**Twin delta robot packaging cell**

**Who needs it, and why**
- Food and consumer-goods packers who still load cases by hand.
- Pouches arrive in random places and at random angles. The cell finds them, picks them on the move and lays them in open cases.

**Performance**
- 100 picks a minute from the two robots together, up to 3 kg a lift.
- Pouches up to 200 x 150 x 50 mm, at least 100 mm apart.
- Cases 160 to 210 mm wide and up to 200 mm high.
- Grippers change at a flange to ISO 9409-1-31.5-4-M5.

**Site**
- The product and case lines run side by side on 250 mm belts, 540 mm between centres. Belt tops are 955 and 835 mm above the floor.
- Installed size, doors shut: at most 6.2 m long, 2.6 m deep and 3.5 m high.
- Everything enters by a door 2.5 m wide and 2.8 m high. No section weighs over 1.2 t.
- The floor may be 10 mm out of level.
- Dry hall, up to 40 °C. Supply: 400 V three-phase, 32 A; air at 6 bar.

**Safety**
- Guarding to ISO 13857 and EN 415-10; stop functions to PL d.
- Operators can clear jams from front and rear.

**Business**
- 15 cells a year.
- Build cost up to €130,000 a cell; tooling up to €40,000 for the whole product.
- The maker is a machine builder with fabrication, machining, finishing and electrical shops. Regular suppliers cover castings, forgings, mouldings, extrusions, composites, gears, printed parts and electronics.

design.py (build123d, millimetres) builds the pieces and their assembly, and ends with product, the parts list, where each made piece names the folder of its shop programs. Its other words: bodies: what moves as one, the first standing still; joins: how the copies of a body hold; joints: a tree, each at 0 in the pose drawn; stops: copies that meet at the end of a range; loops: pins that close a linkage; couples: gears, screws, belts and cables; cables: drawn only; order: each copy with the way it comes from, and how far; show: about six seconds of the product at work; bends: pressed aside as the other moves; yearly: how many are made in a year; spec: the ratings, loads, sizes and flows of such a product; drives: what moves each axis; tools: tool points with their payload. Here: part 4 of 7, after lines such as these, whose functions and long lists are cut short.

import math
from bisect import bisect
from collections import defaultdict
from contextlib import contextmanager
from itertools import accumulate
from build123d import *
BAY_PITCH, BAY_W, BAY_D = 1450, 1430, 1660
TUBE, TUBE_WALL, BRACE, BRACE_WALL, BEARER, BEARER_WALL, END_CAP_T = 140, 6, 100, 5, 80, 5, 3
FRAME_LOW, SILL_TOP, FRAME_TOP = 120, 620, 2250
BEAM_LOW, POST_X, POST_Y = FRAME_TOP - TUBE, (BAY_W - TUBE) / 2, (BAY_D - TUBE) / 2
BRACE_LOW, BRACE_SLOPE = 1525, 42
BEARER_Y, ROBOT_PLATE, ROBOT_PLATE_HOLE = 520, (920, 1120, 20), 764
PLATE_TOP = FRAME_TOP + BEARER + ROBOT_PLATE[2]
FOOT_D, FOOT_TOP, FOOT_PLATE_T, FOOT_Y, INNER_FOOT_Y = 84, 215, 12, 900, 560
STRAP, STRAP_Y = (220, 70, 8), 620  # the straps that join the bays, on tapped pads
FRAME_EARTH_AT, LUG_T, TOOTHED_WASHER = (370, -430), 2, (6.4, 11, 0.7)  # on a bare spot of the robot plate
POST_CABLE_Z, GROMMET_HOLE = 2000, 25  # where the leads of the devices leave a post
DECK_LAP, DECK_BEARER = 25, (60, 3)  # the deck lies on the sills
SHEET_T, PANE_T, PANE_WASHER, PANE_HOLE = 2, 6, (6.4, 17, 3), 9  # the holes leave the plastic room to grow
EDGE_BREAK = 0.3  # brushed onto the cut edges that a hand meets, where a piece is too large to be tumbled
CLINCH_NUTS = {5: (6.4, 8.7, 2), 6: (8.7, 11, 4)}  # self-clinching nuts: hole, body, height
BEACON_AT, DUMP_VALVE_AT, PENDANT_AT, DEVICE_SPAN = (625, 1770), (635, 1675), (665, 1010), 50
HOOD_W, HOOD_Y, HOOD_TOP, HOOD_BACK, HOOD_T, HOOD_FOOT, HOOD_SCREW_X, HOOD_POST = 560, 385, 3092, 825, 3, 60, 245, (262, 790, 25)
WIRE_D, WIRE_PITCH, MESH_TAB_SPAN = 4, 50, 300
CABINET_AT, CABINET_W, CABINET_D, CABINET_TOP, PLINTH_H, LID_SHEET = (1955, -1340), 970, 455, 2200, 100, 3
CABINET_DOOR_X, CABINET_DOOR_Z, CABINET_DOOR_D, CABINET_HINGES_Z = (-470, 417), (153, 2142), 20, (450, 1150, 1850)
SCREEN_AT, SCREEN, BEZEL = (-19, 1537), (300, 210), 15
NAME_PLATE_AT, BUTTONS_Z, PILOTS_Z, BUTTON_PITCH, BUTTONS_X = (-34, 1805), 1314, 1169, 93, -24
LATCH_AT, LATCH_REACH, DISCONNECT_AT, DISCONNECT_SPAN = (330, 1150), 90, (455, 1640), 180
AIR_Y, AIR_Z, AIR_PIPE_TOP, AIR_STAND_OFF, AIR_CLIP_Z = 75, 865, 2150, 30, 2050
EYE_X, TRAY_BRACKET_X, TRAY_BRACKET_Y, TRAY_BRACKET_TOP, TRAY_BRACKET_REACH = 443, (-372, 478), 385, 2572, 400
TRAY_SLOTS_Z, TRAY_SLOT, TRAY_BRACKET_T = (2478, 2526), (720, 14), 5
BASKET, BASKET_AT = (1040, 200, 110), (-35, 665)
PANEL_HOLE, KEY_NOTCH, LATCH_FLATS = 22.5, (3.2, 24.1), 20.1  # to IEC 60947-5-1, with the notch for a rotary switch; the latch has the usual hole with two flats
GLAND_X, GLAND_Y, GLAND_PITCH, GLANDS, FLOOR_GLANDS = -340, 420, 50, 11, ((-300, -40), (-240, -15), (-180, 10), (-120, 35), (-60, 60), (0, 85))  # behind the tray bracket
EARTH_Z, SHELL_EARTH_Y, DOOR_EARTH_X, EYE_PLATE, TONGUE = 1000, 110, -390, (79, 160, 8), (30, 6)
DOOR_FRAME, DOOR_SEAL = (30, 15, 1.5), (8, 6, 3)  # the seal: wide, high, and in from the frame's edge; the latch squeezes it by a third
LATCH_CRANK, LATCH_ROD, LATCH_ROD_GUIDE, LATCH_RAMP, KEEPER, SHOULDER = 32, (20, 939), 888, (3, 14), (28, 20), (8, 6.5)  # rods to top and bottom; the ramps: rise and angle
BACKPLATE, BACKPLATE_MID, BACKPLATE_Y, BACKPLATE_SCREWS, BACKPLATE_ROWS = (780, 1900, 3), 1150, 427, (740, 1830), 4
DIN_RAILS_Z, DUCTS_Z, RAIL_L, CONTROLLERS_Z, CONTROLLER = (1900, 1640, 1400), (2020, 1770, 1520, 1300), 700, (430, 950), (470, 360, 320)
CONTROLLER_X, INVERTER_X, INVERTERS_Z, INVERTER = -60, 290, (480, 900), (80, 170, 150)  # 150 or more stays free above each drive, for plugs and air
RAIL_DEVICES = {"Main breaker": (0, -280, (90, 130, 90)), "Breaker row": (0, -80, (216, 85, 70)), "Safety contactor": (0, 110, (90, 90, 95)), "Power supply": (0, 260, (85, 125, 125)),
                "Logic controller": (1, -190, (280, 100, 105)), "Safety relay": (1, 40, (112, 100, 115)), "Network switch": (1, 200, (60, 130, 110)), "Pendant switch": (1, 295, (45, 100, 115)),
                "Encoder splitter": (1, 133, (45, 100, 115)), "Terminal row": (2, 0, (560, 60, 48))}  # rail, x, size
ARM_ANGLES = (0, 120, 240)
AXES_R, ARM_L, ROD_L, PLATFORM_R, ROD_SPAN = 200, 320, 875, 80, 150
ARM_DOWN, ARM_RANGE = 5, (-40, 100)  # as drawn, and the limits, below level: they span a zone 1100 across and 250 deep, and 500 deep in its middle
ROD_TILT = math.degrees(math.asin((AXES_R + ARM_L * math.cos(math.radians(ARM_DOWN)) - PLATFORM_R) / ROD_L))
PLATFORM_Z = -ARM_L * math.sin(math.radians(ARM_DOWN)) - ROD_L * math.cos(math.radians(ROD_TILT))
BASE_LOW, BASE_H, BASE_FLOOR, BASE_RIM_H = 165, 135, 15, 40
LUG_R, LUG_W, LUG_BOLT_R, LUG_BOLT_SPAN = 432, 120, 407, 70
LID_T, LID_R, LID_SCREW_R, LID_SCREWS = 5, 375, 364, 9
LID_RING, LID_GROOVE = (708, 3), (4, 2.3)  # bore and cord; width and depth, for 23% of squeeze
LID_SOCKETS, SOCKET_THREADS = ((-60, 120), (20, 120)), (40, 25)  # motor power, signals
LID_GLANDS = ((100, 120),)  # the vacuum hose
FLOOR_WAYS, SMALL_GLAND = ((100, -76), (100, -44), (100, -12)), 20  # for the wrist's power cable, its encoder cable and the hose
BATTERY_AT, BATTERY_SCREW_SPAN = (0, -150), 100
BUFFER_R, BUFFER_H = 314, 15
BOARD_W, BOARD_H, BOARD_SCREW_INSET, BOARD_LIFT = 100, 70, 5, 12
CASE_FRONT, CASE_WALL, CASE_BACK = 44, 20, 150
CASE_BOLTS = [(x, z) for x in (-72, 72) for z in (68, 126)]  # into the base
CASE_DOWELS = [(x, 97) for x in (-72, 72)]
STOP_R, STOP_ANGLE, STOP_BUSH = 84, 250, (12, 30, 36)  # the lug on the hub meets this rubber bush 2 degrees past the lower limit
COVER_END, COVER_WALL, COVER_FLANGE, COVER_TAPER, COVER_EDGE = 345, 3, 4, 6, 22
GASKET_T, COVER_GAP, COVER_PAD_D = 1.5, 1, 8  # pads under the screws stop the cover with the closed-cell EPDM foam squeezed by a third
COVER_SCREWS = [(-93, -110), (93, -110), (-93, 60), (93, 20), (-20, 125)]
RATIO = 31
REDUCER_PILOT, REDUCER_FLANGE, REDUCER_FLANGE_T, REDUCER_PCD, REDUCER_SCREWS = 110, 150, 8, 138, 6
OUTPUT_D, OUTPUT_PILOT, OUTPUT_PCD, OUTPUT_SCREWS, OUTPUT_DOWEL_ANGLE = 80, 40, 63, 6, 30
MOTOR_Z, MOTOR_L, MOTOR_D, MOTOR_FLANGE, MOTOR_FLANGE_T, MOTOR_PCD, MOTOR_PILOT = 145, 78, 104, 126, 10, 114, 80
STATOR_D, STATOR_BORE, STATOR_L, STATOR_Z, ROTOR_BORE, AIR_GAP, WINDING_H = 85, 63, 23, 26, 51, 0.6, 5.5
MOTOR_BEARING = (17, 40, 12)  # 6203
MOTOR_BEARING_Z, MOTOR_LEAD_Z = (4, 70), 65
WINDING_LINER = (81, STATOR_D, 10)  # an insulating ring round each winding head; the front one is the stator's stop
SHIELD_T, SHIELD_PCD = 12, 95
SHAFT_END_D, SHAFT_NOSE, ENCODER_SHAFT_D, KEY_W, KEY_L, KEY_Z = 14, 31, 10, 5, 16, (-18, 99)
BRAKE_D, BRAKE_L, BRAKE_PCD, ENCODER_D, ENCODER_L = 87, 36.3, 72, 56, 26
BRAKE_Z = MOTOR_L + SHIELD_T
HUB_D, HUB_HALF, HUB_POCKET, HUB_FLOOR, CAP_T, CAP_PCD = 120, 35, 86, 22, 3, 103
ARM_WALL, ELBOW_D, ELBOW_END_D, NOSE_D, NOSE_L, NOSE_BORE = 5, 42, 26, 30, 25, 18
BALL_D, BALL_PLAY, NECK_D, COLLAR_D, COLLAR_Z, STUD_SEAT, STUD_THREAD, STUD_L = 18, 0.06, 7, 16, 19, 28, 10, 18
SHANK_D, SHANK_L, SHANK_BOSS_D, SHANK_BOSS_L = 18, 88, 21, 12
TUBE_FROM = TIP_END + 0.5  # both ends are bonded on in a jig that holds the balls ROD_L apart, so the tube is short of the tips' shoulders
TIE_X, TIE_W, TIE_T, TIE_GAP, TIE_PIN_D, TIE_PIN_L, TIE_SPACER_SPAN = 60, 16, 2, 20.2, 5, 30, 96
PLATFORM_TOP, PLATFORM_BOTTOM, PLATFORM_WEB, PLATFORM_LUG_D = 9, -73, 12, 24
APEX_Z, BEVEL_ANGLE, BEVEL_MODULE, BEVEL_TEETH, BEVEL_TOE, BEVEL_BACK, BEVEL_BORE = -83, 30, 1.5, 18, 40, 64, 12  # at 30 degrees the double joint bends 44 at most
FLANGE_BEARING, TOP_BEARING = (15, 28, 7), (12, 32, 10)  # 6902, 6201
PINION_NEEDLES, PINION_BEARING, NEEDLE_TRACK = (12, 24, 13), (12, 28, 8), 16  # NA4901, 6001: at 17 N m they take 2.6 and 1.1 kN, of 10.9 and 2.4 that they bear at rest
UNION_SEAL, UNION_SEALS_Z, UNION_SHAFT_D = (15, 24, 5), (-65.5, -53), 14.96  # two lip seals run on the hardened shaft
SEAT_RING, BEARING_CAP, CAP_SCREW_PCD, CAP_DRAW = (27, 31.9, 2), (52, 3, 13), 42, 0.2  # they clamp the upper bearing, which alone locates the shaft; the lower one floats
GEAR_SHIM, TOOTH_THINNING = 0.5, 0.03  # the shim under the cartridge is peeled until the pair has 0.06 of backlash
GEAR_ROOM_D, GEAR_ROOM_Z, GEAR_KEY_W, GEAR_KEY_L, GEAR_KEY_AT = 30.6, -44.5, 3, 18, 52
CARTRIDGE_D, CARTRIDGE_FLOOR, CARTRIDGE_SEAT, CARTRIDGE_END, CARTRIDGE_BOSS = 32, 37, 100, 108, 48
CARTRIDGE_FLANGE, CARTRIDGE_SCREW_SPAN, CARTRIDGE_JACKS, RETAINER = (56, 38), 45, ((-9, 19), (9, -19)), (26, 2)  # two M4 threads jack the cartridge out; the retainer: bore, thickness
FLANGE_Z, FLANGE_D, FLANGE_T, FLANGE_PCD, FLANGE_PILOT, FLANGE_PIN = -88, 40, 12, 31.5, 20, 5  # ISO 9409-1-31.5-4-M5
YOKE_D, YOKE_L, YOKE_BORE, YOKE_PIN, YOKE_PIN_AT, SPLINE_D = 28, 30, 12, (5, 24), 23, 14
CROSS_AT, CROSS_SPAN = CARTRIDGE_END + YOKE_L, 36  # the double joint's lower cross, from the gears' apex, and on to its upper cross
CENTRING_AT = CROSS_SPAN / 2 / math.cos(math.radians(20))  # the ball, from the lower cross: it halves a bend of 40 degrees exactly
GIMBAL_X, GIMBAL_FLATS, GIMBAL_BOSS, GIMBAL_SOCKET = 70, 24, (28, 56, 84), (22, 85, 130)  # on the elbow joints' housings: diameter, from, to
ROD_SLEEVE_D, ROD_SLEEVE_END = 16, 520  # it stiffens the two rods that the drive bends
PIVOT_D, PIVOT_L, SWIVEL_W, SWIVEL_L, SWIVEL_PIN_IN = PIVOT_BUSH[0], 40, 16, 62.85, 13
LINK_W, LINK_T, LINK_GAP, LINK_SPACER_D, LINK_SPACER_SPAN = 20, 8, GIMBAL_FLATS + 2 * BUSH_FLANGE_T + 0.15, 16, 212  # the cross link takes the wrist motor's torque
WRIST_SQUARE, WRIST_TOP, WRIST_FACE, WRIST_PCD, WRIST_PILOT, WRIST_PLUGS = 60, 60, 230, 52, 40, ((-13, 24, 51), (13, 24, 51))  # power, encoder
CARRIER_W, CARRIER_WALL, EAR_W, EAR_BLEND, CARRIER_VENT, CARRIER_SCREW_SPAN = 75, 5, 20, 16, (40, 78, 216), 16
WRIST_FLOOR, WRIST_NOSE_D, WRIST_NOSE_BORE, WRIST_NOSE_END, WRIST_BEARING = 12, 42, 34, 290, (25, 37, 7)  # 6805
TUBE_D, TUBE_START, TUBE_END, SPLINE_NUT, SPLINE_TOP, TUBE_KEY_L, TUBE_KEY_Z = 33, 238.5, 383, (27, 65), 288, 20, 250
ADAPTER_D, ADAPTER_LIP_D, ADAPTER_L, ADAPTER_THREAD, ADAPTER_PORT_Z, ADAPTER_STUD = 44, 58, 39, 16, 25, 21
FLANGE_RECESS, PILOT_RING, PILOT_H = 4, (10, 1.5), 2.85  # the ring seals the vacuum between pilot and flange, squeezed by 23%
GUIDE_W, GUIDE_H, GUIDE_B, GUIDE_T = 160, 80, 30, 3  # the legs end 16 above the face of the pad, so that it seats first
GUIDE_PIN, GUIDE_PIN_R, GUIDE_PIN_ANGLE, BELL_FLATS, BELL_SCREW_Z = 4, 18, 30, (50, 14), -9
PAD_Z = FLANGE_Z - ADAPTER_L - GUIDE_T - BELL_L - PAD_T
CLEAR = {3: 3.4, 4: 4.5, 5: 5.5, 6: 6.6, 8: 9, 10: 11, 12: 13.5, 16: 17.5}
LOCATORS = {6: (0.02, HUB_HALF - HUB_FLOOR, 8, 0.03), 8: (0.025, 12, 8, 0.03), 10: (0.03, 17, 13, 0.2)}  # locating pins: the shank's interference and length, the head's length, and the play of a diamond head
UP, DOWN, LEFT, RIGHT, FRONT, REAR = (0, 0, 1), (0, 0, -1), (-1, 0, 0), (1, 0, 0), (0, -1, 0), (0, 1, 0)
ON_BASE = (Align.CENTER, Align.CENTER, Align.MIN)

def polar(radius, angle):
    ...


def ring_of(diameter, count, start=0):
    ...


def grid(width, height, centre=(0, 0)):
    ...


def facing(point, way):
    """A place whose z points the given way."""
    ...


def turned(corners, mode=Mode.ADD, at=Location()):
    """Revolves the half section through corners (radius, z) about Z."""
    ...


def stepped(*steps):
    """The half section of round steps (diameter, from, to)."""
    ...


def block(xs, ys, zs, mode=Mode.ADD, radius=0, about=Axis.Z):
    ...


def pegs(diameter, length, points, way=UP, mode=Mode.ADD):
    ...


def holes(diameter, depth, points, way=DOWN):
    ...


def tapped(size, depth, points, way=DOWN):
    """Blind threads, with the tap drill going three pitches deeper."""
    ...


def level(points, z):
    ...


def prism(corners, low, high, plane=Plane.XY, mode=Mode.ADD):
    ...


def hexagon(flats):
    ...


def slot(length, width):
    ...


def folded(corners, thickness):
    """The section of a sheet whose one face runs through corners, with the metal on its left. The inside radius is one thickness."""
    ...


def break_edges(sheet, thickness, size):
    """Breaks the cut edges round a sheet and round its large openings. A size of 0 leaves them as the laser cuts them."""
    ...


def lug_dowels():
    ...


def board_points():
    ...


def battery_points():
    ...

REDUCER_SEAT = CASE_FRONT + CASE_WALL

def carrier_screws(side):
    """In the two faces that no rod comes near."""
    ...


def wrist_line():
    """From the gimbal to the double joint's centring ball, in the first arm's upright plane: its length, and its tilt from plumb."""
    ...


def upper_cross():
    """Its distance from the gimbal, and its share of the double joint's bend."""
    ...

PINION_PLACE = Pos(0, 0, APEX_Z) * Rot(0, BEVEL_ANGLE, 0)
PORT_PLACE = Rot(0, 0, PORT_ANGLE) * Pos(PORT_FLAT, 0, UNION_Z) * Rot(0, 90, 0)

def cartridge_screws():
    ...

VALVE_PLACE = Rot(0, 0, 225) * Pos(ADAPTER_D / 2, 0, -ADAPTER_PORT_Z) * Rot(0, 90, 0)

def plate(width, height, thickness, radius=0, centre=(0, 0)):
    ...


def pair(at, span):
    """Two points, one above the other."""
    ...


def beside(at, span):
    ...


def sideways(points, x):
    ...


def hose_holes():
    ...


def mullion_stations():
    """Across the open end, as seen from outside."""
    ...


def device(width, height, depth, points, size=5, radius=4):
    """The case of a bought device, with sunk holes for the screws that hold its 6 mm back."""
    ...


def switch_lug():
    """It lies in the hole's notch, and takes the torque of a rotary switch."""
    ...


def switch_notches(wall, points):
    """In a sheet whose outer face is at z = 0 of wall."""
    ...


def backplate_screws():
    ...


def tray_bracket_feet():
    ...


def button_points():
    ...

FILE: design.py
def pilot_points():
    return [(BUTTONS_X + k * BUTTON_PITCH, PILOTS_Z) for k in range(-2, 3)]


def screen_screws():
    return grid(SCREEN[0] + BEZEL, SCREEN[1] - 40, SCREEN_AT)


def make_cabinet_door():
    (left, right), (low, high), bend = CABINET_DOOR_X, CABINET_DOOR_Z, 2 * SHEET_T
    with BuildPart() as door:
        prism([(x, -z, *radius) for x, z, *radius in folded([(right, 0), (right, CABINET_DOOR_D), (left, CABINET_DOOR_D), (left, 0)], SHEET_T)], low + bend, high - bend, Plane((0, 0, 0), x_dir=RIGHT, z_dir=REAR))
        prism(folded([(high, 0), (high, CABINET_DOOR_D), (low, CABINET_DOOR_D), (low, 0)], SHEET_T), left + bend + 2, right - bend - 2, Plane.YZ)
        holes(PANEL_HOLE, SHEET_T, level(button_points() + pilot_points(), CABINET_DOOR_D))
        switch_notches(Pos(0, 0, CABINET_DOOR_D), pilot_points()[:1])
        with BuildSketch(Plane.XY.offset(CABINET_DOOR_D)), Locations(LATCH_AT):
            Circle(PANEL_HOLE / 2)
            Rectangle(LATCH_FLATS, 2 * PANEL_HOLE, mode=Mode.INTERSECT)
        extrude(amount=-SHEET_T, mode=Mode.SUBTRACT)
        holes(CLEAR[4], SHEET_T, level(screen_screws(), CABINET_DOOR_D))
        holes(6, SHEET_T, [(DOOR_EARTH_X, EARTH_Z, CABINET_DOOR_D)])  # its stud lies flush under the paint
        with Locations((*SCREEN_AT, CABINET_DOOR_D)):
            Box(SCREEN[0], SCREEN[1], 2 * SHEET_T, mode=Mode.SUBTRACT)
    return door.part


DOOR_FRAME_SIZE = [high - low - 4 * SHEET_T for low, high in (CABINET_DOOR_X, CABINET_DOOR_Z)]


def make_door_frame_tube(length):
    width, depth, wall = DOOR_FRAME
    with BuildPart() as tube:
        block((-width / 2, width / 2), (-length / 2, length / 2), (-depth / 2, depth / 2), radius=2 * wall, about=Axis.Y)
        block((wall - width / 2, width / 2 - wall), (-length / 2, length / 2), (wall - depth / 2, depth / 2 - wall), Mode.SUBTRACT, wall, Axis.Y)
    return tube.part


def make_cabinet_door_stile():
    return make_door_frame_tube(DOOR_FRAME_SIZE[1])


def make_cabinet_door_bar():
    return make_door_frame_tube(DOOR_FRAME_SIZE[0] - 2 * DOOR_FRAME[0])


def make_door_seal():
    """Drawn as it stands free."""
    width, height, inset = DOOR_SEAL
    across, up = (size / 2 - inset for size in DOOR_FRAME_SIZE)
    with BuildPart() as seal:
        plate(2 * across, 2 * up, height, 12)
        block((width - across, across - width), (width - up, up - width), (0, height), Mode.SUBTRACT, 12 - width)
    return seal.part


def make_corner_hinge(upper):
    """The lower half, with the pin, is screwed to the cabinet's side; the upper half is welded to the door."""
    with BuildPart() as half:
        if upper:
            turned([(0, 30.5), (4.05, 30.5), (4.05, 0.1), (6.5, 0.1), (6.5, 50, 3), (0, 50)])
            block((4.5, 7.5), (-4, 4), (0.1, 46))
        else:
            turned([(0, -50), (6.5, -50, 3), (6.5, 0), (4, 0), (4, 30), (0, 30)])
            block((-11.5, -4), (-4, 4), (-46, -4))
            block((-11.5, -7.5), (0, 46), (-46, -4))
            holes(CLEAR[5], 4, sideways(pair((36, -25), 26), -7.5), LEFT)
    return half.part


def make_screen_case():
    with BuildPart() as case:
        plate(SCREEN[0] + 2 * BEZEL, SCREEN[1] + 2 * BEZEL, 10, 6)
        block((1 - SCREEN[0] / 2, SCREEN[0] / 2 - 1), (1 - SCREEN[1] / 2, SCREEN[1] / 2 - 1), (-50, 0), radius=3)
        block((-SCREEN[0] / 2, SCREEN[0] / 2), (-SCREEN[1] / 2, SCREEN[1] / 2), (8, 10), Mode.SUBTRACT)
        holes(4, 8, level(grid(SCREEN[0] + BEZEL, SCREEN[1] - 40), 0), UP)
    return case.part


def make_flat(width, height, thickness):
    with BuildPart() as flat:
        plate(width, height, thickness)
    return flat.part


TONGUE_Z = -CABINET_DOOR_D - 1 - SHEET_T  # it bears behind the cabinet's front, and holds the door 1 off it
SPINDLE_END = TONGUE_Z - TONGUE[1] + 0.4


def make_latch_case():
    with BuildPart() as case:
        turned([(5.05, -16), (11, -16), (11, 0), (19, 0), (19, 10, 3), (5.05, 10)])
        for side in (-1, 1):
            block(sorted((side * (LATCH_FLATS / 2 - 0.05), side * 12)), (-12, 12), (-16, 0), Mode.SUBTRACT)
    return case.part


def make_latch_handle():
    with BuildPart() as handle:
        turned(stepped((16, TONGUE_Z, -16.1), (10, -16.1, 10.1), (26, 10.1, 42)))
        block((-12, 12), (-195, 0), (28, 42), radius=6)
        block((-4, 4), (-4, 4), (SPINDLE_END, TONGUE_Z))
        holes(5, 12, [(0, 0, SPINDLE_END)], UP)
        block((-1, 1), (-5, 5), (34, 42), Mode.SUBTRACT)  # for the key
    return handle.part


def latch_ramp(end):
    """The bevel at the tip of a tongue or rod, which draws the door onto its seal."""
    (rise, angle), (width, top) = LATCH_RAMP, TONGUE
    prism([(end, top - rise), (end, top), (end - rise / math.tan(math.radians(angle)), top)], -width, width, Plane.XZ, Mode.SUBTRACT)


def make_latch_tongue():
    """Its two cranks drive the rods, and stand at dead centre when the door is latched."""
    half, crank = TONGUE[0] / 2, LATCH_CRANK + 9
    with BuildPart() as tongue:
        prism([(-9, -crank, 8), (9, -crank, 8), (9, -half, 5), (LATCH_REACH, -half, 5), (LATCH_REACH, half, 5), (9, half, 5), (9, crank, 8), (-9, crank, 8)], 0, TONGUE[1])
        block((-4.15, 4.15), (-4.15, 4.15), (0, TONGUE[1]), Mode.SUBTRACT)
        holes(6, TONGUE[1], level(pair((0, 0), 2 * LATCH_CRANK), 0), UP)
        latch_ramp(LATCH_REACH)
    return tongue.part


def make_latch_rod():
    """X runs from its crank to its tip."""
    (width, length), way = LATCH_ROD, SHOULDER[0] + 0.3
    with BuildPart() as rod:
        prism([(-width / 2, -width / 2, 6), (length, -width / 2, 2), (length, width / 2, 2), (-width / 2, width / 2, 6)], 0, TONGUE[1])
        holes(SHOULDER[0] + 0.1, TONGUE[1], [(0, 0, 0)], UP)
        extrude(Pos(LATCH_ROD_GUIDE + LATCH_CRANK / 2, 0) * slot(LATCH_CRANK + way + 2, way), TONGUE[1], mode=Mode.SUBTRACT)
        latch_ramp(length)
    return rod.part


def make_latch_keeper():
    """It is welded behind a rail, and stands out from its edge."""
    width, reach = KEEPER
    with BuildPart() as keeper:
        block((-width / 2, width / 2), (-reach, 2 * reach), (0, TONGUE[1]), radius=3)
    return keeper.part


def make_rod_standoff():
    height = TONGUE[1] - TONGUE_Z - SHEET_T
    with BuildPart() as standoff:
        turned(stepped((LATCH_ROD[0], 0, height)))
        tapped(6, 11, [(0, 0, height)])
    return standoff.part


def make_disconnect_handle():
    with BuildPart() as handle:
        plate(30, 226, 14, 5)
        prism([(-100, 14), (-20, 14), (20, 36), (110, 36, 5), (110, 52, 5), (0, 52, 20), (-100, 30, 8)], -11, 11, Plane.YZ)
        holes(5, 12, level(pair((0, 0), DISCONNECT_SPAN), 0), UP)
    return handle.part


def make_isolator_case():
    with BuildPart() as case:
        plate(66, 66, 12, 6)
        pegs(22, 45, [(0, 0, 0)], DOWN)
        switch_lug()
    return case.part


def make_isolator_block():
    """The contacts, which clip onto the stem behind its nut."""
    with BuildPart() as contacts:
        block((-24, 24), (-27, 27), (-75, -16), radius=3)
        holes(22, 29, [(0, 0, -16)])
    return contacts.part


def make_isolator_knob():
    with BuildPart() as knob:
        turned([(0, 12), (28, 12), (28, 26, 3), (0, 26)])
        block((-7, 7), (-27, 27), (26, 40), radius=5)
    return knob.part


def make_air_unit():
    """Filter, regulator and gauge; it lies with x along the cabinet's side and z away from it."""
    with BuildPart() as service:
        block((-20, 150), (-25, 25), (0, 62), radius=5)
        block((55, 85), (-70, 10), (0, 6))
        turned([(0, 25), (17, 25), (17, 62, 5), (0, 62)], at=Pos(115, 0, 34) * Rot(-90, 0, 0))
        turned([(0, 25), (22, 25), (22, 105, 16), (0, 105)], at=Pos(115, 0, 34) * Rot(90, 0, 0))
        pegs(44, 20, [(115, 0, 62)])
        holes(CLEAR[5], 6, level(pair((70, -30), DEVICE_SPAN), 6))
        holes(11.5, 70, level(pair((70, -30), DEVICE_SPAN), 6), UP)
        holes(21, 15, [(0, 25, AIR_STAND_OFF)], FRONT)
        holes(21, 15, [(0, -25, AIR_STAND_OFF)], REAR)
    return service.part


def make_lockout_valve():
    with BuildPart() as valve:
        turned(stepped((21, -13, 0), (26, 0, 40), (40, 40, 95)))
        block((10, 42), (-4, 4), (70, 175), radius=3, about=Axis.Y)
    return valve.part


def make_pipe_adapter():
    with BuildPart() as adapter:
        prism(hexagon(24), 0, 18)
        turned(stepped((15, 18, 38)))
        turned(stepped((21, 0, 14), (6, 14, 22), (8, 22, 38)), Mode.SUBTRACT)
    return adapter.part


def make_pipe_clip():
    with BuildPart() as clip:
        block((-16, 38), (-10, 10), (0, 6))
        block((-16, 16), (-10, 10), (0, AIR_STAND_OFF + 16), radius=4, about=Axis.Y)
        holes(21.1, 20, [(0, -10, AIR_STAND_OFF)], REAR)
        holes(CLEAR[5], 6, [(28, 0, 6)])
    return clip.part


def make_eye_bolt(size, thread, collar, bore):
    with BuildPart() as bolt:
        turned(stepped((size, -thread, 0), (collar, 0, 0.75 * size)))
        with Locations((0, 0, bore / 2 + 1.35 * size)):
            Torus(0.7 * bore, size / 2, rotation=(90, 0, 0))
    return bolt.part


def basket_screws():
    return beside(BASKET_AT, MESH_TAB_SPAN)


def make_tray_bracket(edge_break=EDGE_BREAK):
    y, sheet = TRAY_BRACKET_Y, TRAY_BRACKET_T
    with BuildPart() as bracket:
        prism(folded([(y + TRAY_BRACKET_REACH, TRAY_BRACKET_TOP), (y, TRAY_BRACKET_TOP), (y, CABINET_TOP + sheet), (y - HOOD_FOOT, CABINET_TOP + sheet)], sheet), *TRAY_BRACKET_X, Plane.YZ)
        extrude([Plane.XZ.offset(-y - sheet) * Pos(sum(TRAY_BRACKET_X) / 2, z) * slot(*TRAY_SLOT) for z in TRAY_SLOTS_Z], sheet, dir=FRONT, mode=Mode.SUBTRACT)
        holes(CLEAR[6], sheet, level(tray_bracket_feet(), CABINET_TOP), UP)
        holes(CLEAR[6], sheet, level(basket_screws(), TRAY_BRACKET_TOP))
        for side in (-1, 1):  # the cables come up into the basket
            block((GLAND_X, GLAND_X + GLANDS * GLAND_PITCH), sorted((BASKET_AT[1] + side * 12, BASKET_AT[1] + side * 84)), (TRAY_BRACKET_TOP - sheet, TRAY_BRACKET_TOP), Mode.SUBTRACT, 8)
        break_edges(bracket, sheet, edge_break)
    return bracket.part


def backplate_holes():
    """The M5 nuts for rails, ducts and inverters, and the M6 nuts for the robot controllers."""
    small = [point for z in DIN_RAILS_Z + DUCTS_Z for point in beside((0, z), RAIL_L - 30)] + [point for z in INVERTERS_Z for point in pair((INVERTER_X, z), INVERTER[1] - 24)]
    return small, [point for z in CONTROLLERS_Z for point in grid(CONTROLLER[0] + 30, CONTROLLER[1] - 60, (CONTROLLER_X, z))]


def make_backplate():
    with BuildPart() as backplate:
        plate(*BACKPLATE, 5, (0, BACKPLATE_MID))
        holes(CLEAR[8], BACKPLATE[2], level(backplate_screws(), 0), UP)
        for size, points in zip((5, 6), backplate_holes()):
            holes(CLINCH_NUTS[size][0], BACKPLATE[2], level(points, 0), UP)
    return backplate.part


def make_din_rail():
    with BuildPart() as rail:  # TH 35-7.5 to EN 60715
        half = [(13.5, 0), (13.5, 6.5), (17.5, 6.5), (17.5, 7.5), (12.5, 7.5), (12.5, 1)]
        prism(half + [(-y, z) for y, z in half[::-1]], -RAIL_L / 2, RAIL_L / 2, Plane.YZ)
        holes(CLEAR[5], 1, level(beside((0, 0), RAIL_L - 30), 1))
    return rail.part


def make_wire_duct():
    with BuildPart() as duct:
        plate(RAIL_L, 40, 60)
        block((-RAIL_L / 2, RAIL_L / 2), (-18, 18), (2, 60), Mode.SUBTRACT)
        with GridLocations(50, 0, RAIL_L // 50 - 1, 1), Locations((0, 0, 12)):
            Box(10, 40, 50, align=ON_BASE, mode=Mode.SUBTRACT)
        holes(CLEAR[5], 2, level(beside((0, 0), RAIL_L - 30), 2))
    return duct.part


def make_rail_device(name):
    width, height, depth = RAIL_DEVICES[name][2]
    with BuildPart() as case:
        hook = [(17.5, 7.5), (17.5, 6.5), (17, 6.5), (17.6, 4), (height / 2, 4), (height / 2, 0.7 * depth), (height / 4, 0.7 * depth), (height / 4, depth)]
        prism(hook + [(-y, z) for y, z in hook[::-1]], -width / 2, width / 2, Plane.YZ)
    return case.part


def make_inverter():
    with BuildPart() as inverter:
        device(*INVERTER, pair((0, 0), INVERTER[1] - 24))
    return inverter.part


def make_robot_controller():
    width, height, depth = CONTROLLER
    with BuildPart() as controller:
        plate(width, height, depth, 6)
        plate(width + 56, height - 30, 3, 4)
        holes(CLEAR[6], 3, level(grid(width + 30, height - 60), 3))
    return controller.part


# ---- Putting it together. Each copy is placed once, in the order of assembly.
places, bodies = defaultdict(list), defaultdict(list, frame=[])
joins, joints, loops, couples, drives, tools, stops, bends, order = ([] for _ in range(9))
benches = [order]


def spot(at, x=0, y=0, z=0):
    return list((at * Pos(x, y, z)).position)


def heading(at, way=UP):
    return [round(v, 12) for v in (at * Pos(*way)).position - at.position]


def copy(piece, at, body="frame"):
    places[piece].append(at)
    bodies[body].append(name := f"{piece}-{len(places[piece])}")
    return name


def put(names, at, way, travel, before=None, **how):
    """A step of the order: the copies come in from that way, seen in the place at. Before that they may come along another line of the cell."""
    if before:
        how["path"] = [[travel * v for v in heading(at, way)], list(before)]
    benches[-1].append({"put": list(names), **({"from": heading(at, way), "travel": travel} if benches[-1] and not {"path", "in_place"} & set(how) else {}), **how})


def fit(piece, at, way=UP, travel=60, body="frame", to=(), by="weld", **how):
    """Places one copy, brings it in, and joins it to others."""
    name = copy(piece, at, body)
    put([name], at, way, travel, **how)
    joins.extend([name, other, by] for other in ([to] if isinstance(to, str) else to))
    return name


def fit_all(piece, at, points, way=UP, travel=40, body="frame", **how):
    """Screws or nuts at points, with their heads toward way."""
    names = [copy(piece, at * facing(point, way), body) for point in points]
    put(names, at, way, travel, **how)
    return names


def screws(kind, size, length, at, points, way=UP, body="frame", **how):
    return fit_all(f"{kind} screw M{size}x{length}", at, points, way, length + 8, body, **how)

def unit(parts, way, travel):
    """The parts (piece, place, body) of one bought unit go in together."""
    names = [copy(*part) for part in parts]
    put(names, parts[0][1], way, travel)
    return names


@contextmanager
def aside(name, at, way=UP, travel=100, **how):
    """What is fitted inside this block is built on the bench, and then put in as one."""
    benches.append([])
    yield
    steps = benches.pop()
    benches[-1].append({"group": name, "steps": steps})
    put(["@" + name], at, way, travel, **how)


def joint(name, kind, on, moves, at, axis=UP, **more):
    joints.append({"name": name, "type": kind, "on": on, "moves": moves, "at": spot(at), "axis": heading(at, axis), **more})


def bearing(number, at, way, travel, inner, outer):
    return unit([(f"Bearing {number} inner ring", at, inner), (f"Bearing {number} outer ring", at, outer)], way, travel)


def locators(size, at, points, way, host):
    """A round pin and a diamond pin, whose shanks end at the two points."""
    for kind, point in zip(("Locating", "Diamond"), points):
        fit(f"{kind} pin {size}", at * Location(Plane(point, x_dir=Vector(points[1]) - Vector(points[0]), z_dir=way)), travel=25, to=host, by="press")


# The robot's screws, ball studs and suction bell are set with thread lock, the screws of its plastic covers with one that spares plastics.
# Threads that pass a sealed wall, and the faces between base, gear housings and reducers, get liquid sealant. Neither is listed as a join
# Keys (P9 ways), the gripper's dowels (m6), grooved and spring pins and the 12 mm inner rings (k5) are drawn at their nominal size; their "press" lies in the tolerances
def build_motor(name, at, rotor):
    """A servo motor with brake and encoder. Returns its stator and rotor."""
    housing = fit("Motor housing", at)
    fit("Winding liner", at * Pos(0, 0, STATOR_Z - WINDING_LINER[2]), to=housing, by="glue", travel=70)
    stator = fit("Stator", at * Pos(0, 0, STATOR_Z), to=housing, by="glue", travel=70)
    fit("Winding liner", at * Pos(0, 0, STATOR_Z + STATOR_L), to=housing, by="glue", travel=40)
    with aside(name + " rotor", at, travel=130):
        shaft = fit("Motor shaft", at, body=rotor)
        magnets = fit("Rotor", at * Pos(0, 0, STATOR_Z), travel=130, body=rotor, to=shaft, by="glue")
        front, rear = (bearing(6203, at * Pos(0, 0, z), way, 85, rotor, "frame") for z, way in zip(MOTOR_BEARING_Z, (DOWN, UP)))
    joins.extend([[front[0], shaft, "press"], [rear[0], shaft, "press"], [front[1], housing, "glue"]])  # both outer rings slide in by hand, and retaining compound fixes the front one
    fit("Motor wave washer", at * Pos(0, 0, MOTOR_BEARING_Z[1] + MOTOR_BEARING[2]), travel=75)
    fit("End shield", at, travel=85)
    screws("Cap", 4, 20, at, level(ring_of(SHIELD_PCD, 4, 45), BRAKE_Z))
    for z in KEY_Z:
        fit("Key 5x16", at * Location(Plane((0, SHAFT_END_D / 2 - 3, z), x_dir=UP, z_dir=REAR)), travel=10, body=rotor, to=shaft, by="press")
    brake = at * Pos(0, 0, BRAKE_Z)
    unit([("Brake body", brake, "frame"), ("Brake disc", brake, rotor)], UP, 65)
    encoder = brake * Pos(0, 0, BRAKE_L)
    screws("Cap", 4, 50, encoder, level(ring_of(BRAKE_PCD, 3, 90), 0))
    joins.append([unit([("Encoder case", encoder, "frame"), ("Encoder hub", encoder, rotor)], UP, 30)[1], shaft, "glue"])  # retaining compound
    screws("Cap", 3, 8, encoder, level(ring_of(BRAKE_PCD, 2), 3))
    return stator, magnets


def build_drive(name, at):
    """Gear housing, reducer, motor, cover and upper arm of one axis."""
    arm_body, rotor, motor, arm_at = name + " arm", name + " rotor", at * Pos(0, 0, MOTOR_Z), at * Rot(0, 0, ARM_DOWN)
    housing = fit("Gear housing", at)
    locators(8, at, [(x, LOCATORS[8][1] - BASE_LOW, z) for x, z in CASE_DOWELS], FRONT, housing)
    stop = at * Pos(*polar(STOP_R, STOP_ANGLE), CASE_FRONT - STOP_BUSH[2])
    fit("Stop bush", stop, DOWN, 20)
    screws("Cap", 12, 55, stop, [(0, 0, 0)], DOWN)
    _, output, sun = unit([("Reducer case", at, "frame"), ("Reducer output", arm_at, arm_body), ("Reducer input", at, rotor)], UP, 125)
    screws("Cap", 5, 16, at, level(ring_of(REDUCER_PCD, REDUCER_SCREWS), REDUCER_SEAT + REDUCER_FLANGE_T))
    with aside(name + " motor", at, travel=45):
        stator, magnets = build_motor(name, motor, rotor)
    screws("Cap", 5, 20, motor, level(ring_of(MOTOR_PCD, 4, 45), MOTOR_FLANGE_T))
    fit("Cover gasket", at * Pos(0, 0, CASE_BACK), travel=160)
    cover = at * Pos(0, 0, CASE_BACK + COVER_GAP)
    fit("Motor cover", cover, travel=160)
    screws("Cap", 5, 16, cover, level(COVER_SCREWS, COVER_FLANGE))
    with aside(arm_body, arm_at, DOWN, 45):  # the pin is pressed in on the bench, down to an anvil under the hub's floor; its head then slides into the reducer
        arm = fit("Upper arm", arm_at, body=arm_body)
        fit("Diamond pin 6", arm_at * Rot(0, 0, OUTPUT_DOWEL_ANGLE) * Pos(OUTPUT_PCD / 2, 0, HUB_FLOOR), UP, 20, arm_body, arm, "press")
    screws("Cap", 6, 25, arm_at, level(ring_of(OUTPUT_PCD, OUTPUT_SCREWS), HUB_FLOOR), DOWN, arm_body)
    fit("Hub cap", arm_at * Pos(0, 0, -HUB_HALF - CAP_T), DOWN, 20, arm_body)
    screws("Button", 4, 10, arm_at, level(ring_of(CAP_PCD, 4, 45), -HUB_HALF - CAP_T), DOWN, arm_body)
    fit("Arm plug", arm_at * facing((ARM_L + NOSE_L, 0, 0), RIGHT), travel=15, body=arm_body, to=arm, by="press")
    joint(name, "hinge", "frame", arm_body, at, range=[limit - ARM_DOWN for limit in ARM_RANGE])
    joint(rotor, "hinge", "frame", rotor, at)
    couples.append({"follows": rotor, "drive": name, "ratio": RATIO, "between": [sun, output], "unit": True})
    # 2.4 N m lasting and 6.7 at peak, through 31:1 at 94%; 3100 rpm at the motor
    drives.append({"joint": name, "by": [stator, magnets], "rated": 70, "peak": 195, "speed": 600, "brake": True})


def build_rod_end(name, at, rod, host_body, piece):
    """A captive ball joint, built on the bench. Returns its housing, and the piece that is bonded to the rod."""
    with aside(name, at, LEFT, 55):
        housing = bonded = fit(piece, at, body=rod)
        fit("Liner ring", at, DOWN, 25, rod, housing, "press")
        fit("Ball stud", at, DOWN, 62, host_body)
        fit("Liner cup", at, DOWN, 20, rod, housing, "press")
        fit("Joint lid", at, DOWN, 10, rod, housing, "press")
        fit("Boot", at, UP, 45, rod, housing, "press")
        if piece == "Joint housing":
            bonded = fit("Rod tip", at * Rot(0, 90, 0), UP, 25, rod)
            fit("Nut M12", at * Pos(SHANK_L, 0, 0) * Rot(0, 90, 0), UP, 55, rod)
    return housing, bonded


def build_rod(name, at, side, arm_body, platform_body, gimbal):
    """A rod from the elbow at to the platform; its studs point to the other rod."""
    inward = Rot(180 * (side > 0), 0, 0)
    elbow, wrist = at * inward, at * Pos(ROD_L, 0, 0) * Rot(0, 0, 180) * inward
    away = [heading(at, (0, 0, side * (STUD_L + 2))), heading(at, (0, -60, side * (STUD_L + 2)))]
    with aside(name, at, path=[away[0], [b - a for a, b in zip(*away)]]):
        upper = tube = fit("Rod tube", at * facing((TUBE_FROM, 0, 0), RIGHT), body=name)
        if gimbal:
            upper = fit("Rod sleeve", at * facing((GIMBAL_SOCKET[1] + 0.5, 0, 0), RIGHT), DOWN, ROD_SLEEVE_END, name, tube, "glue")
        housing, bonded = build_rod_end(name + " elbow", elbow, name, arm_body, "Gimbal housing" if gimbal else "Joint housing")
        joins.extend([[bonded, upper, "glue"], [build_rod_end(name + " wrist", wrist, name, platform_body, "Joint housing")[1], tube, "glue"]])
        pin, x, length = ("Dowel 8x40", GIMBAL_X, PIVOT_L) if gimbal else ("Tie pin", TIE_X, TIE_PIN_L)
        fit(pin, elbow * facing((x, -length / 2, 0), REAR), travel=length + 5, body=name, to=housing, by="press")


def tie_place(at, x, side, gap):
    return at * Location(Plane((x, side * gap / 2, 0), x_dir=UP, z_dir=(0, side, 0)))


def hinge_across(name, at, x, gap, rods):
    """Two plates across both rods of an arm, pivoted on each."""
    joint(name, "hinge", rods[0], name, at * Pos(x, 0, -ROD_SPAN / 2), REAR)
    loops.extend({"between": [name, rods[1]], "at": spot(at, x, side * (gap + TIE_T) / 2, ROD_SPAN / 2), "axis": heading(at, REAR)} for side in (-1, 1))


def bushed_plate(name, piece, bush, at, stations, body, **how):
    """A plate of a tie or of the cross link, with its bushes pressed in from the inner face."""
    with aside(name, at, travel=40, **how):
        plate_name = fit(piece, at, body=body)
        joins.extend([other, plate_name, "press"] for other in [fit(bush, at * Pos(x, 0, 0), DOWN, 12, body) for x in stations])


def build_tie(name, at, rods):
    spacers = [(TIE_X, 0, side * TIE_SPACER_SPAN / 2) for side in (-1, 1)]
    for side in (1, -1):
        bushed_plate(f"{name} plate {side}", "Tie plate", "Tie bush", tie_place(at, TIE_X, side, TIE_GAP), (-ROD_SPAN / 2, ROD_SPAN / 2), name, before=heading(at, (300, 0, 0)))
        if side > 0:
            fit_all("Tie spacer", at, [(x, TIE_GAP / 2, z) for x, _, z in spacers], FRONT, 30, name)
        screws("Button", 4, 10, at, [(x, side * (TIE_GAP / 2 + TIE_T), z) for x, _, z in spacers], (0, side, 0), name)
    hinge_across(name, at, TIE_X, TIE_GAP, rods)


def build_platform(name, at):
    """The platform with its bevel gears, flange and gripper."""
    body, flange, pinion = name + " platform", name + " flange", name + " pinion"
    apex, slant, face = at * Pos(0, 0, APEX_Z), at * PINION_PLACE, at * Pos(0, 0, FLANGE_Z)
    key = Location(Plane((0, BEVEL_BORE / 2 - 1.8, GEAR_KEY_AT), x_dir=UP, z_dir=REAR))
    platform = fit("Platform", at, body=body)
    fit("Union seal", at * facing((0, 0, UNION_SEALS_Z[0] + UNION_SEAL[2]), DOWN), travel=20, body=body, to=platform, by="press")  # both lips face away from the vacuum
    fit("Union seal", at * Pos(0, 0, UNION_SEALS_Z[1]), travel=70, body=body, to=platform, by="press")
    with aside(name + " flange", at, DOWN, 80):
        shaft = fit("Flange shaft", at, body=flange)
        fit("Flange pin", face * Pos(*polar(FLANGE_PCD / 2, 45), -6), DOWN, 15, flange, shaft, "press")  # while an anvil still reaches the back of the flange
        low = bearing(6902, at * Pos(0, 0, PLATFORM_BOTTOM), UP, 75, flange, body)
        fit("Key 3x18", apex * key, travel=8, body=flange, to=shaft, by="press")
    wheel = fit("Bevel gear", apex, travel=60, body=flange)
    fit("Seat ring", apex * Pos(0, 0, BEVEL_BACK - SEAT_RING[2]), travel=40, body=body)
    top = bearing(6201, apex * Pos(0, 0, BEVEL_BACK), UP, 40, flange, body)
    fit("Shaft nut, thread lock", apex * Pos(0, 0, BEVEL_BACK + TOP_BEARING[2]), travel=30, body=flange)
    fit("Bearing cap", at, travel=25, body=body)
    screws("Button", 4, 12, at, level(ring_of(CAP_SCREW_PCD, 3, 60), PLATFORM_TOP + CAP_DRAW + BEARING_CAP[1]), body=body)
    fit("Gear shim", slant * Pos(0, 0, CARTRIDGE_SEAT - GEAR_SHIM), travel=40, body=body)
    with aside(name + " pinion", slant, travel=85):
        spindle = fit("Pinion shaft", slant, body=pinion)
        fit("Key 3x18", slant * key, travel=8, body=pinion, to=spindle, by="press")
        gear = fit("Bevel gear", slant, body=pinion, travel=85)
        with aside(name + " cartridge", slant, travel=62):
            cartridge = fit("Pinion cartridge", slant, body=body)
            needles = bearing("NA4901", slant * Pos(0, 0, BEVEL_BACK), DOWN, 18, pinion, body)
            fit("Pinion spacer", slant * Pos(0, 0, BEVEL_BACK + PINION_NEEDLES[2]), travel=40, body=pinion)
            balls = bearing(6001, slant * Pos(0, 0, CARTRIDGE_END - PINION_BEARING[2]), UP, 12, pinion, body)
    fit("Pinion retainer", slant * Pos(0, 0, CARTRIDGE_END), travel=25, body=body)
    screws("Cap", 5, 20, slant, level(cartridge_screws(), CARTRIDGE_END + RETAINER[1]), body=body)
    joins.extend([[low[0], shaft, "press"], [top[0], shaft, "press"], [top[1], platform, "press"]])
    joins.extend(join for inner, outer in (needles, balls) for join in ([inner, spindle, "press"], [outer, cartridge, "press"]))
    fit("Push-in fitting", at * PORT_PLACE, travel=15, body=body)
    fit("Pilot O-ring", face * Pos(0, 0, (PILOT_H + FLANGE_RECESS) / 2), DOWN, 15, flange)
    adapter = fit("Gripper adapter", face, DOWN, 15, flange)
    screws("Cap", 5, 40, face, level(ring_of(FLANGE_PCD, 4), 9 - ADAPTER_L), DOWN, flange)
    fit("Relief valve", face * VALVE_PLACE, travel=15, body=flange)
    fit("Guide pin", face * Pos(*polar(GUIDE_PIN_R, GUIDE_PIN_ANGLE), -ADAPTER_L - 2.5), DOWN, 15, flange, adapter, "press")
    fit("Pouch guide", face * Pos(0, 0, -ADAPTER_L), DOWN, 25, flange)
    bell = fit("Suction bell", face * Pos(0, 0, -ADAPTER_L - GUIDE_T), DOWN, 25, flange)
    fit("Bell set screw", face * facing((0, ADAPTER_THREAD / 2 + 16, BELL_SCREW_Z - ADAPTER_L - GUIDE_T), REAR), travel=25, body=flange)
    pad = fit("Suction pad", at * Pos(0, 0, PAD_Z), DOWN, 20, flange, bell, "glue")
    joint(name + " flange", "hinge", body, flange, at)
    joint(pinion, "hinge", body, pinion, slant)
    couples.append({"follows": name + " flange", "drive": pinion, "ratio": -1, "between": [wheel, gear]})
    tools.append({"on": pad, "at": spot(at, 0, 0, PAD_Z), "payload_kg": 3})


def vacuum_way(at):
    """From the platform's fitting through the rotary union, the flange and the adapter to the pad."""
    platform = at * Pos(0, 0, PLATFORM_Z)
    return {"of": "air", "bar": 0.75, "in": spot(platform * PORT_PLACE, 0, 0, 18), "out": spot(platform, 0, 0, PAD_Z + 3), "bore": 3}  # a vacuum, so the air runs from "out" to "in"


def wrist_place(rods):
    """Z runs from the gimbal to the double joint."""
    return rods * Pos(GIMBAL_X, 0, 0) * Rot(0, 0, wrist_line()[1] - ROD_TILT) * Location(Plane((0, 0, 0), x_dir=UP, z_dir=RIGHT))


def build_wrist_drive(name, at, rods, platform_at):
    """The J4 motor in its gimbal between two rods, with ball spline and centred double universal joint."""
    link, swivel, motor, output, spline, pinion = (f"{name} {part}" for part in ("cross link", "swivel", "wrist motor", "wrist output", "spline", "pinion"))
    top_cross, centre, cross = (f"{name} {part}" for part in ("upper cross", "joint centre", "cross"))
    (length, bend), line, block_at = upper_cross(), wrist_place(at), at * Pos(GIMBAL_X, 0, 0)
    upper, lower = line * Pos(0, 0, length) * Rot(0, 0, 90), platform_at * PINION_PLACE * Pos(0, 0, CROSS_AT)
    middle = upper * Rot(0, bend, 0) * Pos(0, 0, CROSS_SPAN / 2)
    yokes = unit([("Joint yoke", lower, pinion), ("Joint cross", lower, cross), ("Joint centre", middle, centre), ("Joint cross", upper, top_cross), ("Joint socket yoke", upper, spline)], UP, 20)
    fit("Yoke pin", lower * facing((YOKE_PIN[1] / 2, 0, -YOKE_PIN_AT), LEFT), travel=28, body=pinion, to=yokes[0], by="press")
    with aside(name + " wrist drive", line, DOWN, 20):
        case, shaft = unit([("Wrist motor", line, motor), ("Wrist motor output", line, output)], DOWN, 45)
        fit("Key 5x20", line * Location(Plane((0, SHAFT_END_D / 2 - 3, TUBE_KEY_Z), x_dir=UP, z_dir=REAR)), travel=10, body=output, to=shaft, by="press")
        nose = fit("Wrist nose", line, travel=45, body=motor)
        screws("Cap", 5, 20, line, level(ring_of(WRIST_PCD, 4, 45), WRIST_FACE + WRIST_FLOOR), UP, motor)
        with aside(name + " drive tube", line, travel=60):
            tube = fit("Drive tube", line * Rot(0, 0, 90), body=output)
            inner, outer = bearing(6805, line * Pos(0, 0, WRIST_NOSE_END - WRIST_BEARING[2]), DOWN, 60, output, motor)
        fit("Set screw M5x6, thread lock", line * facing((0, -SHAFT_END_D / 2 - 6, TUBE_KEY_Z), FRONT), travel=20, body=output)
        nut, _ = unit([("Spline nut", line * Pos(0, 0, TUBE_END - SPLINE_NUT[1]), output), ("Spline shaft", line, spline)], UP, 100)
        joins.extend([[nut, tube, "glue"], [inner, tube, "press"], [outer, nose, "press"]])
        carrier = fit("Wrist carrier", line, DOWN, 210, motor)
        for side in (-1, 1):
            screws("Button", 5, 12, line, carrier_screws(side), (0, side, 0), motor)
            fit("Pivot bush", line * facing((side * (CARRIER_W / 2 - CARRIER_WALL), 0, 0), (side, 0, 0)), DOWN, 12, motor, carrier, "press")
        block_name = fit("Swivel block", block_at, LEFT, 30, swivel)
        for side in (-1, 1):
            fit("Dowel 8x20", block_at * facing((0, 0, side * (SWIVEL_L / 2 - SWIVEL_PIN_IN)), (0, 0, side)), travel=25, body=swivel, to=block_name, by="press")
        fit("Dowel 8x40", block_at * facing((0, -PIVOT_L / 2, 0), REAR), travel=PIVOT_L + 5, body=swivel, to=block_name, by="press")
    fit("Yoke pin", upper * facing((-YOKE_PIN[1] / 2, 0, -YOKE_PIN_AT), RIGHT), travel=28, body=spline, to=yokes[-1], by="press")
    spacers = [(GIMBAL_X, LINK_GAP / 2, side * LINK_SPACER_SPAN / 2) for side in (-1, 1)]
    for side in (1, -1):
        bushed_plate(f"{link} plate {side}", "Link plate", "Pivot bush", tie_place(at, GIMBAL_X, side, LINK_GAP), (-ROD_SPAN / 2, 0, ROD_SPAN / 2), link)
        if side > 0:
            fit_all("Link spacer", at, spacers, FRONT, 40, link)
        screws("Button", 6, 20, at, [(x, side * (y + LINK_T), z) for x, y, z in spacers], (0, side, 0), link)
    hinge_across(link, at, GIMBAL_X, LINK_GAP, rods)
    joint(swivel, "hinge", link, swivel, block_at, REAR)
    joint(motor, "hinge", swivel, motor, block_at)
    # The flange turns evenly with the motor at every bend. The gimbal's swing shifts its zero by an angle that depends on J1 to J3 alone, which the controller takes off.
    joint(name + " J4", "hinge", motor, output, line, range=[-360, 360])
    joint(spline, "slide", output, spline, upper, range=[-20, 30])  # the work zone takes -11 to 24
    joint(top_cross, "hinge", spline, top_cross, upper, RIGHT)
    joint(centre, "hinge", top_cross, centre, upper, REAR)
    joint(cross, "hinge", centre, cross, lower, REAR)
    loops.extend({"between": [cross, pinion], "at": spot(lower, x), "axis": heading(lower, RIGHT)} for x in (-12, 12))
    loops.append({"type": "slot", "between": [spline, pinion], "at": spot(lower, z=CENTRING_AT), "axis": heading(lower, REAR), "along": heading(upper)})  # the centring ball in its socket
    # 1.27 N m lasting and 3.8 at peak, through 5:1 and the bevel pair at 90%; 2900 rpm at the motor
    drives.append({"joint": name + " J4", "by": [case, shaft], "rated": 5.7, "peak": 17, "speed": 3500})


def drive_place(at, angle):
    return at * Rot(0, 0, angle) * Location(Plane((AXES_R, 0, 0), x_dir=RIGHT, z_dir=REAR))


def rod_place(at, angle):
    return drive_place(at, angle) * Rot(0, 0, ARM_DOWN) * Pos(ARM_L, 0, 0) * Rot(0, 0, 90 + ROD_TILT - ARM_DOWN)


def build_robot_head(name, at):
    """The base with its three drives and arms."""
    base = at * Pos(0, 0, BASE_LOW)
    casting = fit("Robot base", base)
    fit_all("Small gland", base, level(FLOOR_WAYS, 0), DOWN, 20)
    fit_all("Arm buffer", base, level(ring_of(2 * BUFFER_R, 3), 0), DOWN, 20)
    for number, angle in enumerate(ARM_ANGLES, 1):
        with aside(f"{name} J{number} drive", at, DOWN, 60):
            build_drive(f"{name} J{number}", drive_place(at, angle))
        screws("Cap", 10, 30, base * Rot(0, 0, angle), [(AXES_R + x, z, BASE_FLOOR) for x, z in CASE_BOLTS])
    fit_all("Standoff", base, level(board_points(), BASE_FLOOR), UP, 15)
    fit("Brake board", base * Pos(0, 0, BASE_FLOOR + BOARD_LIFT), travel=130)
    screws("Cap", 3, 6, base, level(board_points(), BASE_FLOOR + BOARD_LIFT + 1.6))
    fit("Lid O-ring", base * Pos(0, 0, BASE_H - LID_GROOVE[1] / 2), travel=20)
    lid = base * Pos(0, 0, BASE_H)
    with aside(name + " lid", lid, travel=30):
        fit("Robot lid", lid)
        for socket, nut, point in zip(("Power socket", "Panel socket"), ("Power socket nut", "Gland nut"), LID_SOCKETS):
            fit_all(socket, lid, level([point], LID_T), UP, 25)
            fit_all(nut, lid, level([point], 0), DOWN, 20)
        fit_all("Small gland", lid, level(LID_GLANDS, LID_T), UP, 25)
        fit_all("Small gland nut", lid, level(LID_GLANDS, 0), DOWN, 20)
        fit("Battery box", lid * Pos(*BATTERY_AT, LID_T), travel=20)
        screws("Button", 4, 10, lid, level(battery_points(), LID_T + 4))
    screws("Cap", 6, 16, lid, level(ring_of(2 * LID_SCREW_R, LID_SCREWS), LID_T))
    locators(10, lid, level(lug_dowels(), -LOCATORS[10][1]), UP, casting)
    put([copy("Hoisting eye", lid * Rot(0, 0, angle + 60) * Pos(LUG_BOLT_R, 0, 0)) for angle in ARM_ANGLES], lid, UP, 25)


# Balls, ties, gimbal and double joint list no range: they only follow the arms, and a ball tilts about 40 degrees at most
def build_linkage(name, at):
    """Rods, platform, ties and wrist drive under a robot's three arms."""
    platform_at, platform_body = at * Pos(0, 0, PLATFORM_Z), name + " platform"
    for number, angle in enumerate(ARM_ANGLES, 1):
        pair, arm_body = rod_place(at, angle), f"{name} J{number} arm"
        rods = [f"{name} rod {number}{letter}" for letter in "ab"]
        for rod, side in zip(rods, (-1, 1)):
            elbow = pair * Pos(0, 0, side * ROD_SPAN / 2)
            build_rod(rod, elbow, side, arm_body, platform_body, number == 1)
            joint(rod, "ball", arm_body, rod, elbow, RIGHT)
            if number == 1 and side < 0:  # the platform hangs on the first rod
                with aside(platform_body, pair, UP, STUD_L + 5):
                    build_platform(name, platform_at)
                joint(platform_body, "ball", rod, platform_body, elbow * Pos(ROD_L, 0, 0))
            else:
                loops.append({"type": "ball", "between": [rod, platform_body], "at": spot(elbow, ROD_L), "axis": heading(elbow)})
        if number > 1:  # on the first arm the cross link ties the rods
            build_tie(f"{name} tie {number}", pair, rods)
    build_wrist_drive(name, rod_place(at, 0), [f"{name} rod 1{letter}" for letter in "ab"], platform_at)


def along_row(x):
    """From behind a post into the nearest door's opening."""
    return (280 if x < -BAY_PITCH / 2 else -280, 0, 0)


def wall_place(at, point, outward):
    """The place of an upright sheet: x across, y up, z outward."""
    return at * Location(Plane(point, x_dir=Vector(UP).cross(Vector(outward)), z_dir=outward))


def bolts(size, length, at, points, top, back, travel=18, **how):
    """Button screws whose heads bear at z = top, with nuts at z = back."""
    screws("Button", size, length, at, level(points, top))
    fit_all(f"Nut M{size}", at, level(points, back), DOWN, travel, **how)


def washered(washer, thickness, size, length, at, points, top, **how):
    """Button screws on washers that lie at z = top."""
    fit_all(washer, at, level(points, top), UP, 10, **how)
    screws("Button", size, length, at, level(points, top + thickness), **how)


def clinch_nuts(wall, points, sheet, size=5, back=-SHEET_T):
    """In the face of a sheet that lies at z = back."""
    joins.extend([nut, sheet, "press"] for nut in fit_all(f"Clinch nut M{size}", wall, level(points, back), DOWN, 15))


def earth_stud(face, sheet, body="frame"):
    """A flush stud through a sheet whose outer face is at z = 0, with a lug, a toothed washer and a nut on the bare inside."""
    inward = face * Rot(180, 0, 0)
    fit("Earth stud", inward, DOWN, 25, body, sheet, "press")
    fit("Earth lug", inward * Pos(0, 0, SHEET_T) * Rot(0, 0, -90), travel=20, body=body)
    fit("Toothed washer", inward * Pos(0, 0, SHEET_T + LUG_T), travel=20, body=body)
    fit("Nut M6", inward * Pos(0, 0, SHEET_T + LUG_T + TOOTHED_WASHER[2]), travel=20, body=body)


def build_frame(at, centre_post):
    """One bay's weldment, on its levelling feet. All welds are MIG fillets."""
    ends, sides = (at, at * Rot(0, 0, 180)), [at * Pos(side * POST_X, 0, 0) for side in (-1, 1)]
    lengthwise = (("Bottom rail", FRAME_LOW + TUBE / 2), ("Side sill", SILL_TOP - TUBE / 2))
    posts, beams = {(-1, 0): fit("Hinge post", ends[0] * Pos(-POST_X, -POST_Y, 0))}, []
    left = [fit(piece, sides[0] * Pos(0, 0, z), REAR, to=posts[-1, 0]) for piece, z in lengthwise]
    posts[-1, 1] = fit("Latch post", ends[1] * Pos(POST_X, -POST_Y, 0), FRONT, to=left)
    sills = [fit("Front sill", place * Pos(0, -POST_Y, SILL_TOP - TUBE / 2), (RIGHT, LEFT)[end], to=posts[-1, end]) for end, place in enumerate(ends)]
    posts[1, 0] = fit("Centre post" if centre_post else "Latch post", ends[0] * Pos(POST_X, -POST_Y, 0), RIGHT, to=sills[0])
    right = [fit(piece, sides[1] * Pos(0, 0, z), RIGHT, 200, to=posts[1, 0]) for piece, z in lengthwise]
    posts[1, 1] = fit("Hinge post", ends[1] * Pos(-POST_X, -POST_Y, 0), LEFT, 200, to=right + sills[1:])
    rails, side_sills = (left[0], right[0]), [left[1], right[1]]
    bearer = fit("Deck bearer", at * Pos(0, 0, SILL_TOP - DECK_BEARER[0] / 2), travel=100, to=side_sills)
    fit("Deck", at * Pos(0, 0, SILL_TOP), travel=BEAM_LOW - SILL_TOP + 10, to=[*sills, *side_sills, bearer])
    for y in mullion_stations() if centre_post else ():
        fit("Mullion", wall_place(at, (-BAY_W / 2, 0, 0), LEFT) * Pos(y, 0, 0), REAR, 30, to=left[1])
    for end, place in enumerate(ends):
        beams.append(fit("Top beam", place * Pos(0, -POST_Y, BEAM_LOW + TUBE / 2), to=[posts[-1, end], posts[1, end]]))
        for side in (-1, 1):
            fit("End cap", place * facing((side * (BAY_W / 2 - END_CAP_T), -POST_Y, BEAM_LOW + TUBE / 2), (side, 0, 0)), to=beams[-1])
    side_beams = [fit(piece, place * Pos(0, 0, BEAM_LOW + TUBE / 2), travel=200, to=beams) for piece, place in zip(("End beam" if centre_post else "Side beam", "Side beam"), sides)]
    toward = 1 if centre_post else -1  # the other bay
    for z, member in ((SILL_TOP, (left, right)[toward > 0][1]), (FRAME_TOP, side_beams[toward > 0])):
        joins.extend([pad, member, "weld"] for pad in fit_all("Strap pad", at, level(pair((toward * POST_X, 0), 2 * STRAP_Y), z), UP, 30))
    rise = polar(1, BRACE_SLOPE)
    for (side, end), post_name in posts.items():
        corner = ends[end] * Pos(side * (1, -1)[end] * POST_X, 0, 0)
        slope = Location(Plane((0, TUBE - BAY_D / 2, BRACE_LOW), x_dir=(0, *rise), z_dir=(0, -rise[1], rise[0])))
        fit("Brace", corner * slope * Pos(0, 0, BRACE / 2), (0, -side * (1, -1)[end], 0), 150, to=[post_name, side_beams[side > 0]])
        fit("Foot plate", corner * Pos(0, -FOOT_Y, FRAME_LOW - FOOT_PLATE_T), DOWN, 30, to=post_name)
        fit("Foot pad", corner * Pos(0, -INNER_FOOT_Y, FRAME_LOW - FOOT_PLATE_T), DOWN, 30, to=rails[side > 0])
    for turn, (i, j) in enumerate(((1, -1), (1, 1), (-1, 1), (-1, -1))):
        fit("Header stub", at * Pos(i * (BAY_W - BRACE) / 2, j * (BAY_D - BRACE) / 2, FRAME_TOP) * Rot(0, 0, 90 * turn), to=beams[j > 0])
    bearers = [fit("Bearer", place * Pos(0, -BEARER_Y, FRAME_TOP + BEARER / 2), travel=400, to=side_beams) for place in ends]
    fit("Robot plate", at * Pos(0, 0, FRAME_TOP + BEARER), travel=300, to=bearers)
    fit("Earth lug", at * Pos(*FRAME_EARTH_AT, PLATE_TOP), travel=20)
    fit("Toothed washer", at * Pos(*FRAME_EARTH_AT, PLATE_TOP + LUG_T), travel=20)
    screws("Button", 6, 16, at, level([FRAME_EARTH_AT], PLATE_TOP + LUG_T + TOOTHED_WASHER[2]))
    for place, latch_post in zip(ends, (posts[1, 0], posts[-1, 1])):
        fit("Post grommet", place * facing((POST_X - TUBE / 2, -POST_Y, POST_CABLE_Z), LEFT), travel=20, to=latch_post, by="snap")
    for x, z in hose_holes() if centre_post else ():
        fit("Hose grommet", at * facing((x, -BAY_D / 2, z), FRONT), travel=20, to=posts[1, 0], by="snap")
    inner, outer = grid(2 * POST_X, 2 * INNER_FOOT_Y), grid(2 * POST_X, 2 * FOOT_Y)
    for points, z, way in ((outer, FRAME_LOW, UP), (inner, FRAME_LOW - FOOT_PLATE_T, DOWN)):
        if way is DOWN:
            fit_all("Nut M16", at, level(points, z), way, 30)
        put([copy("Levelling foot", at * Pos(x, y, 0)) for x, y in points], at, DOWN, 130)
        if way is UP:
            fit_all("Nut M16", at, level(points, z), way, 110)
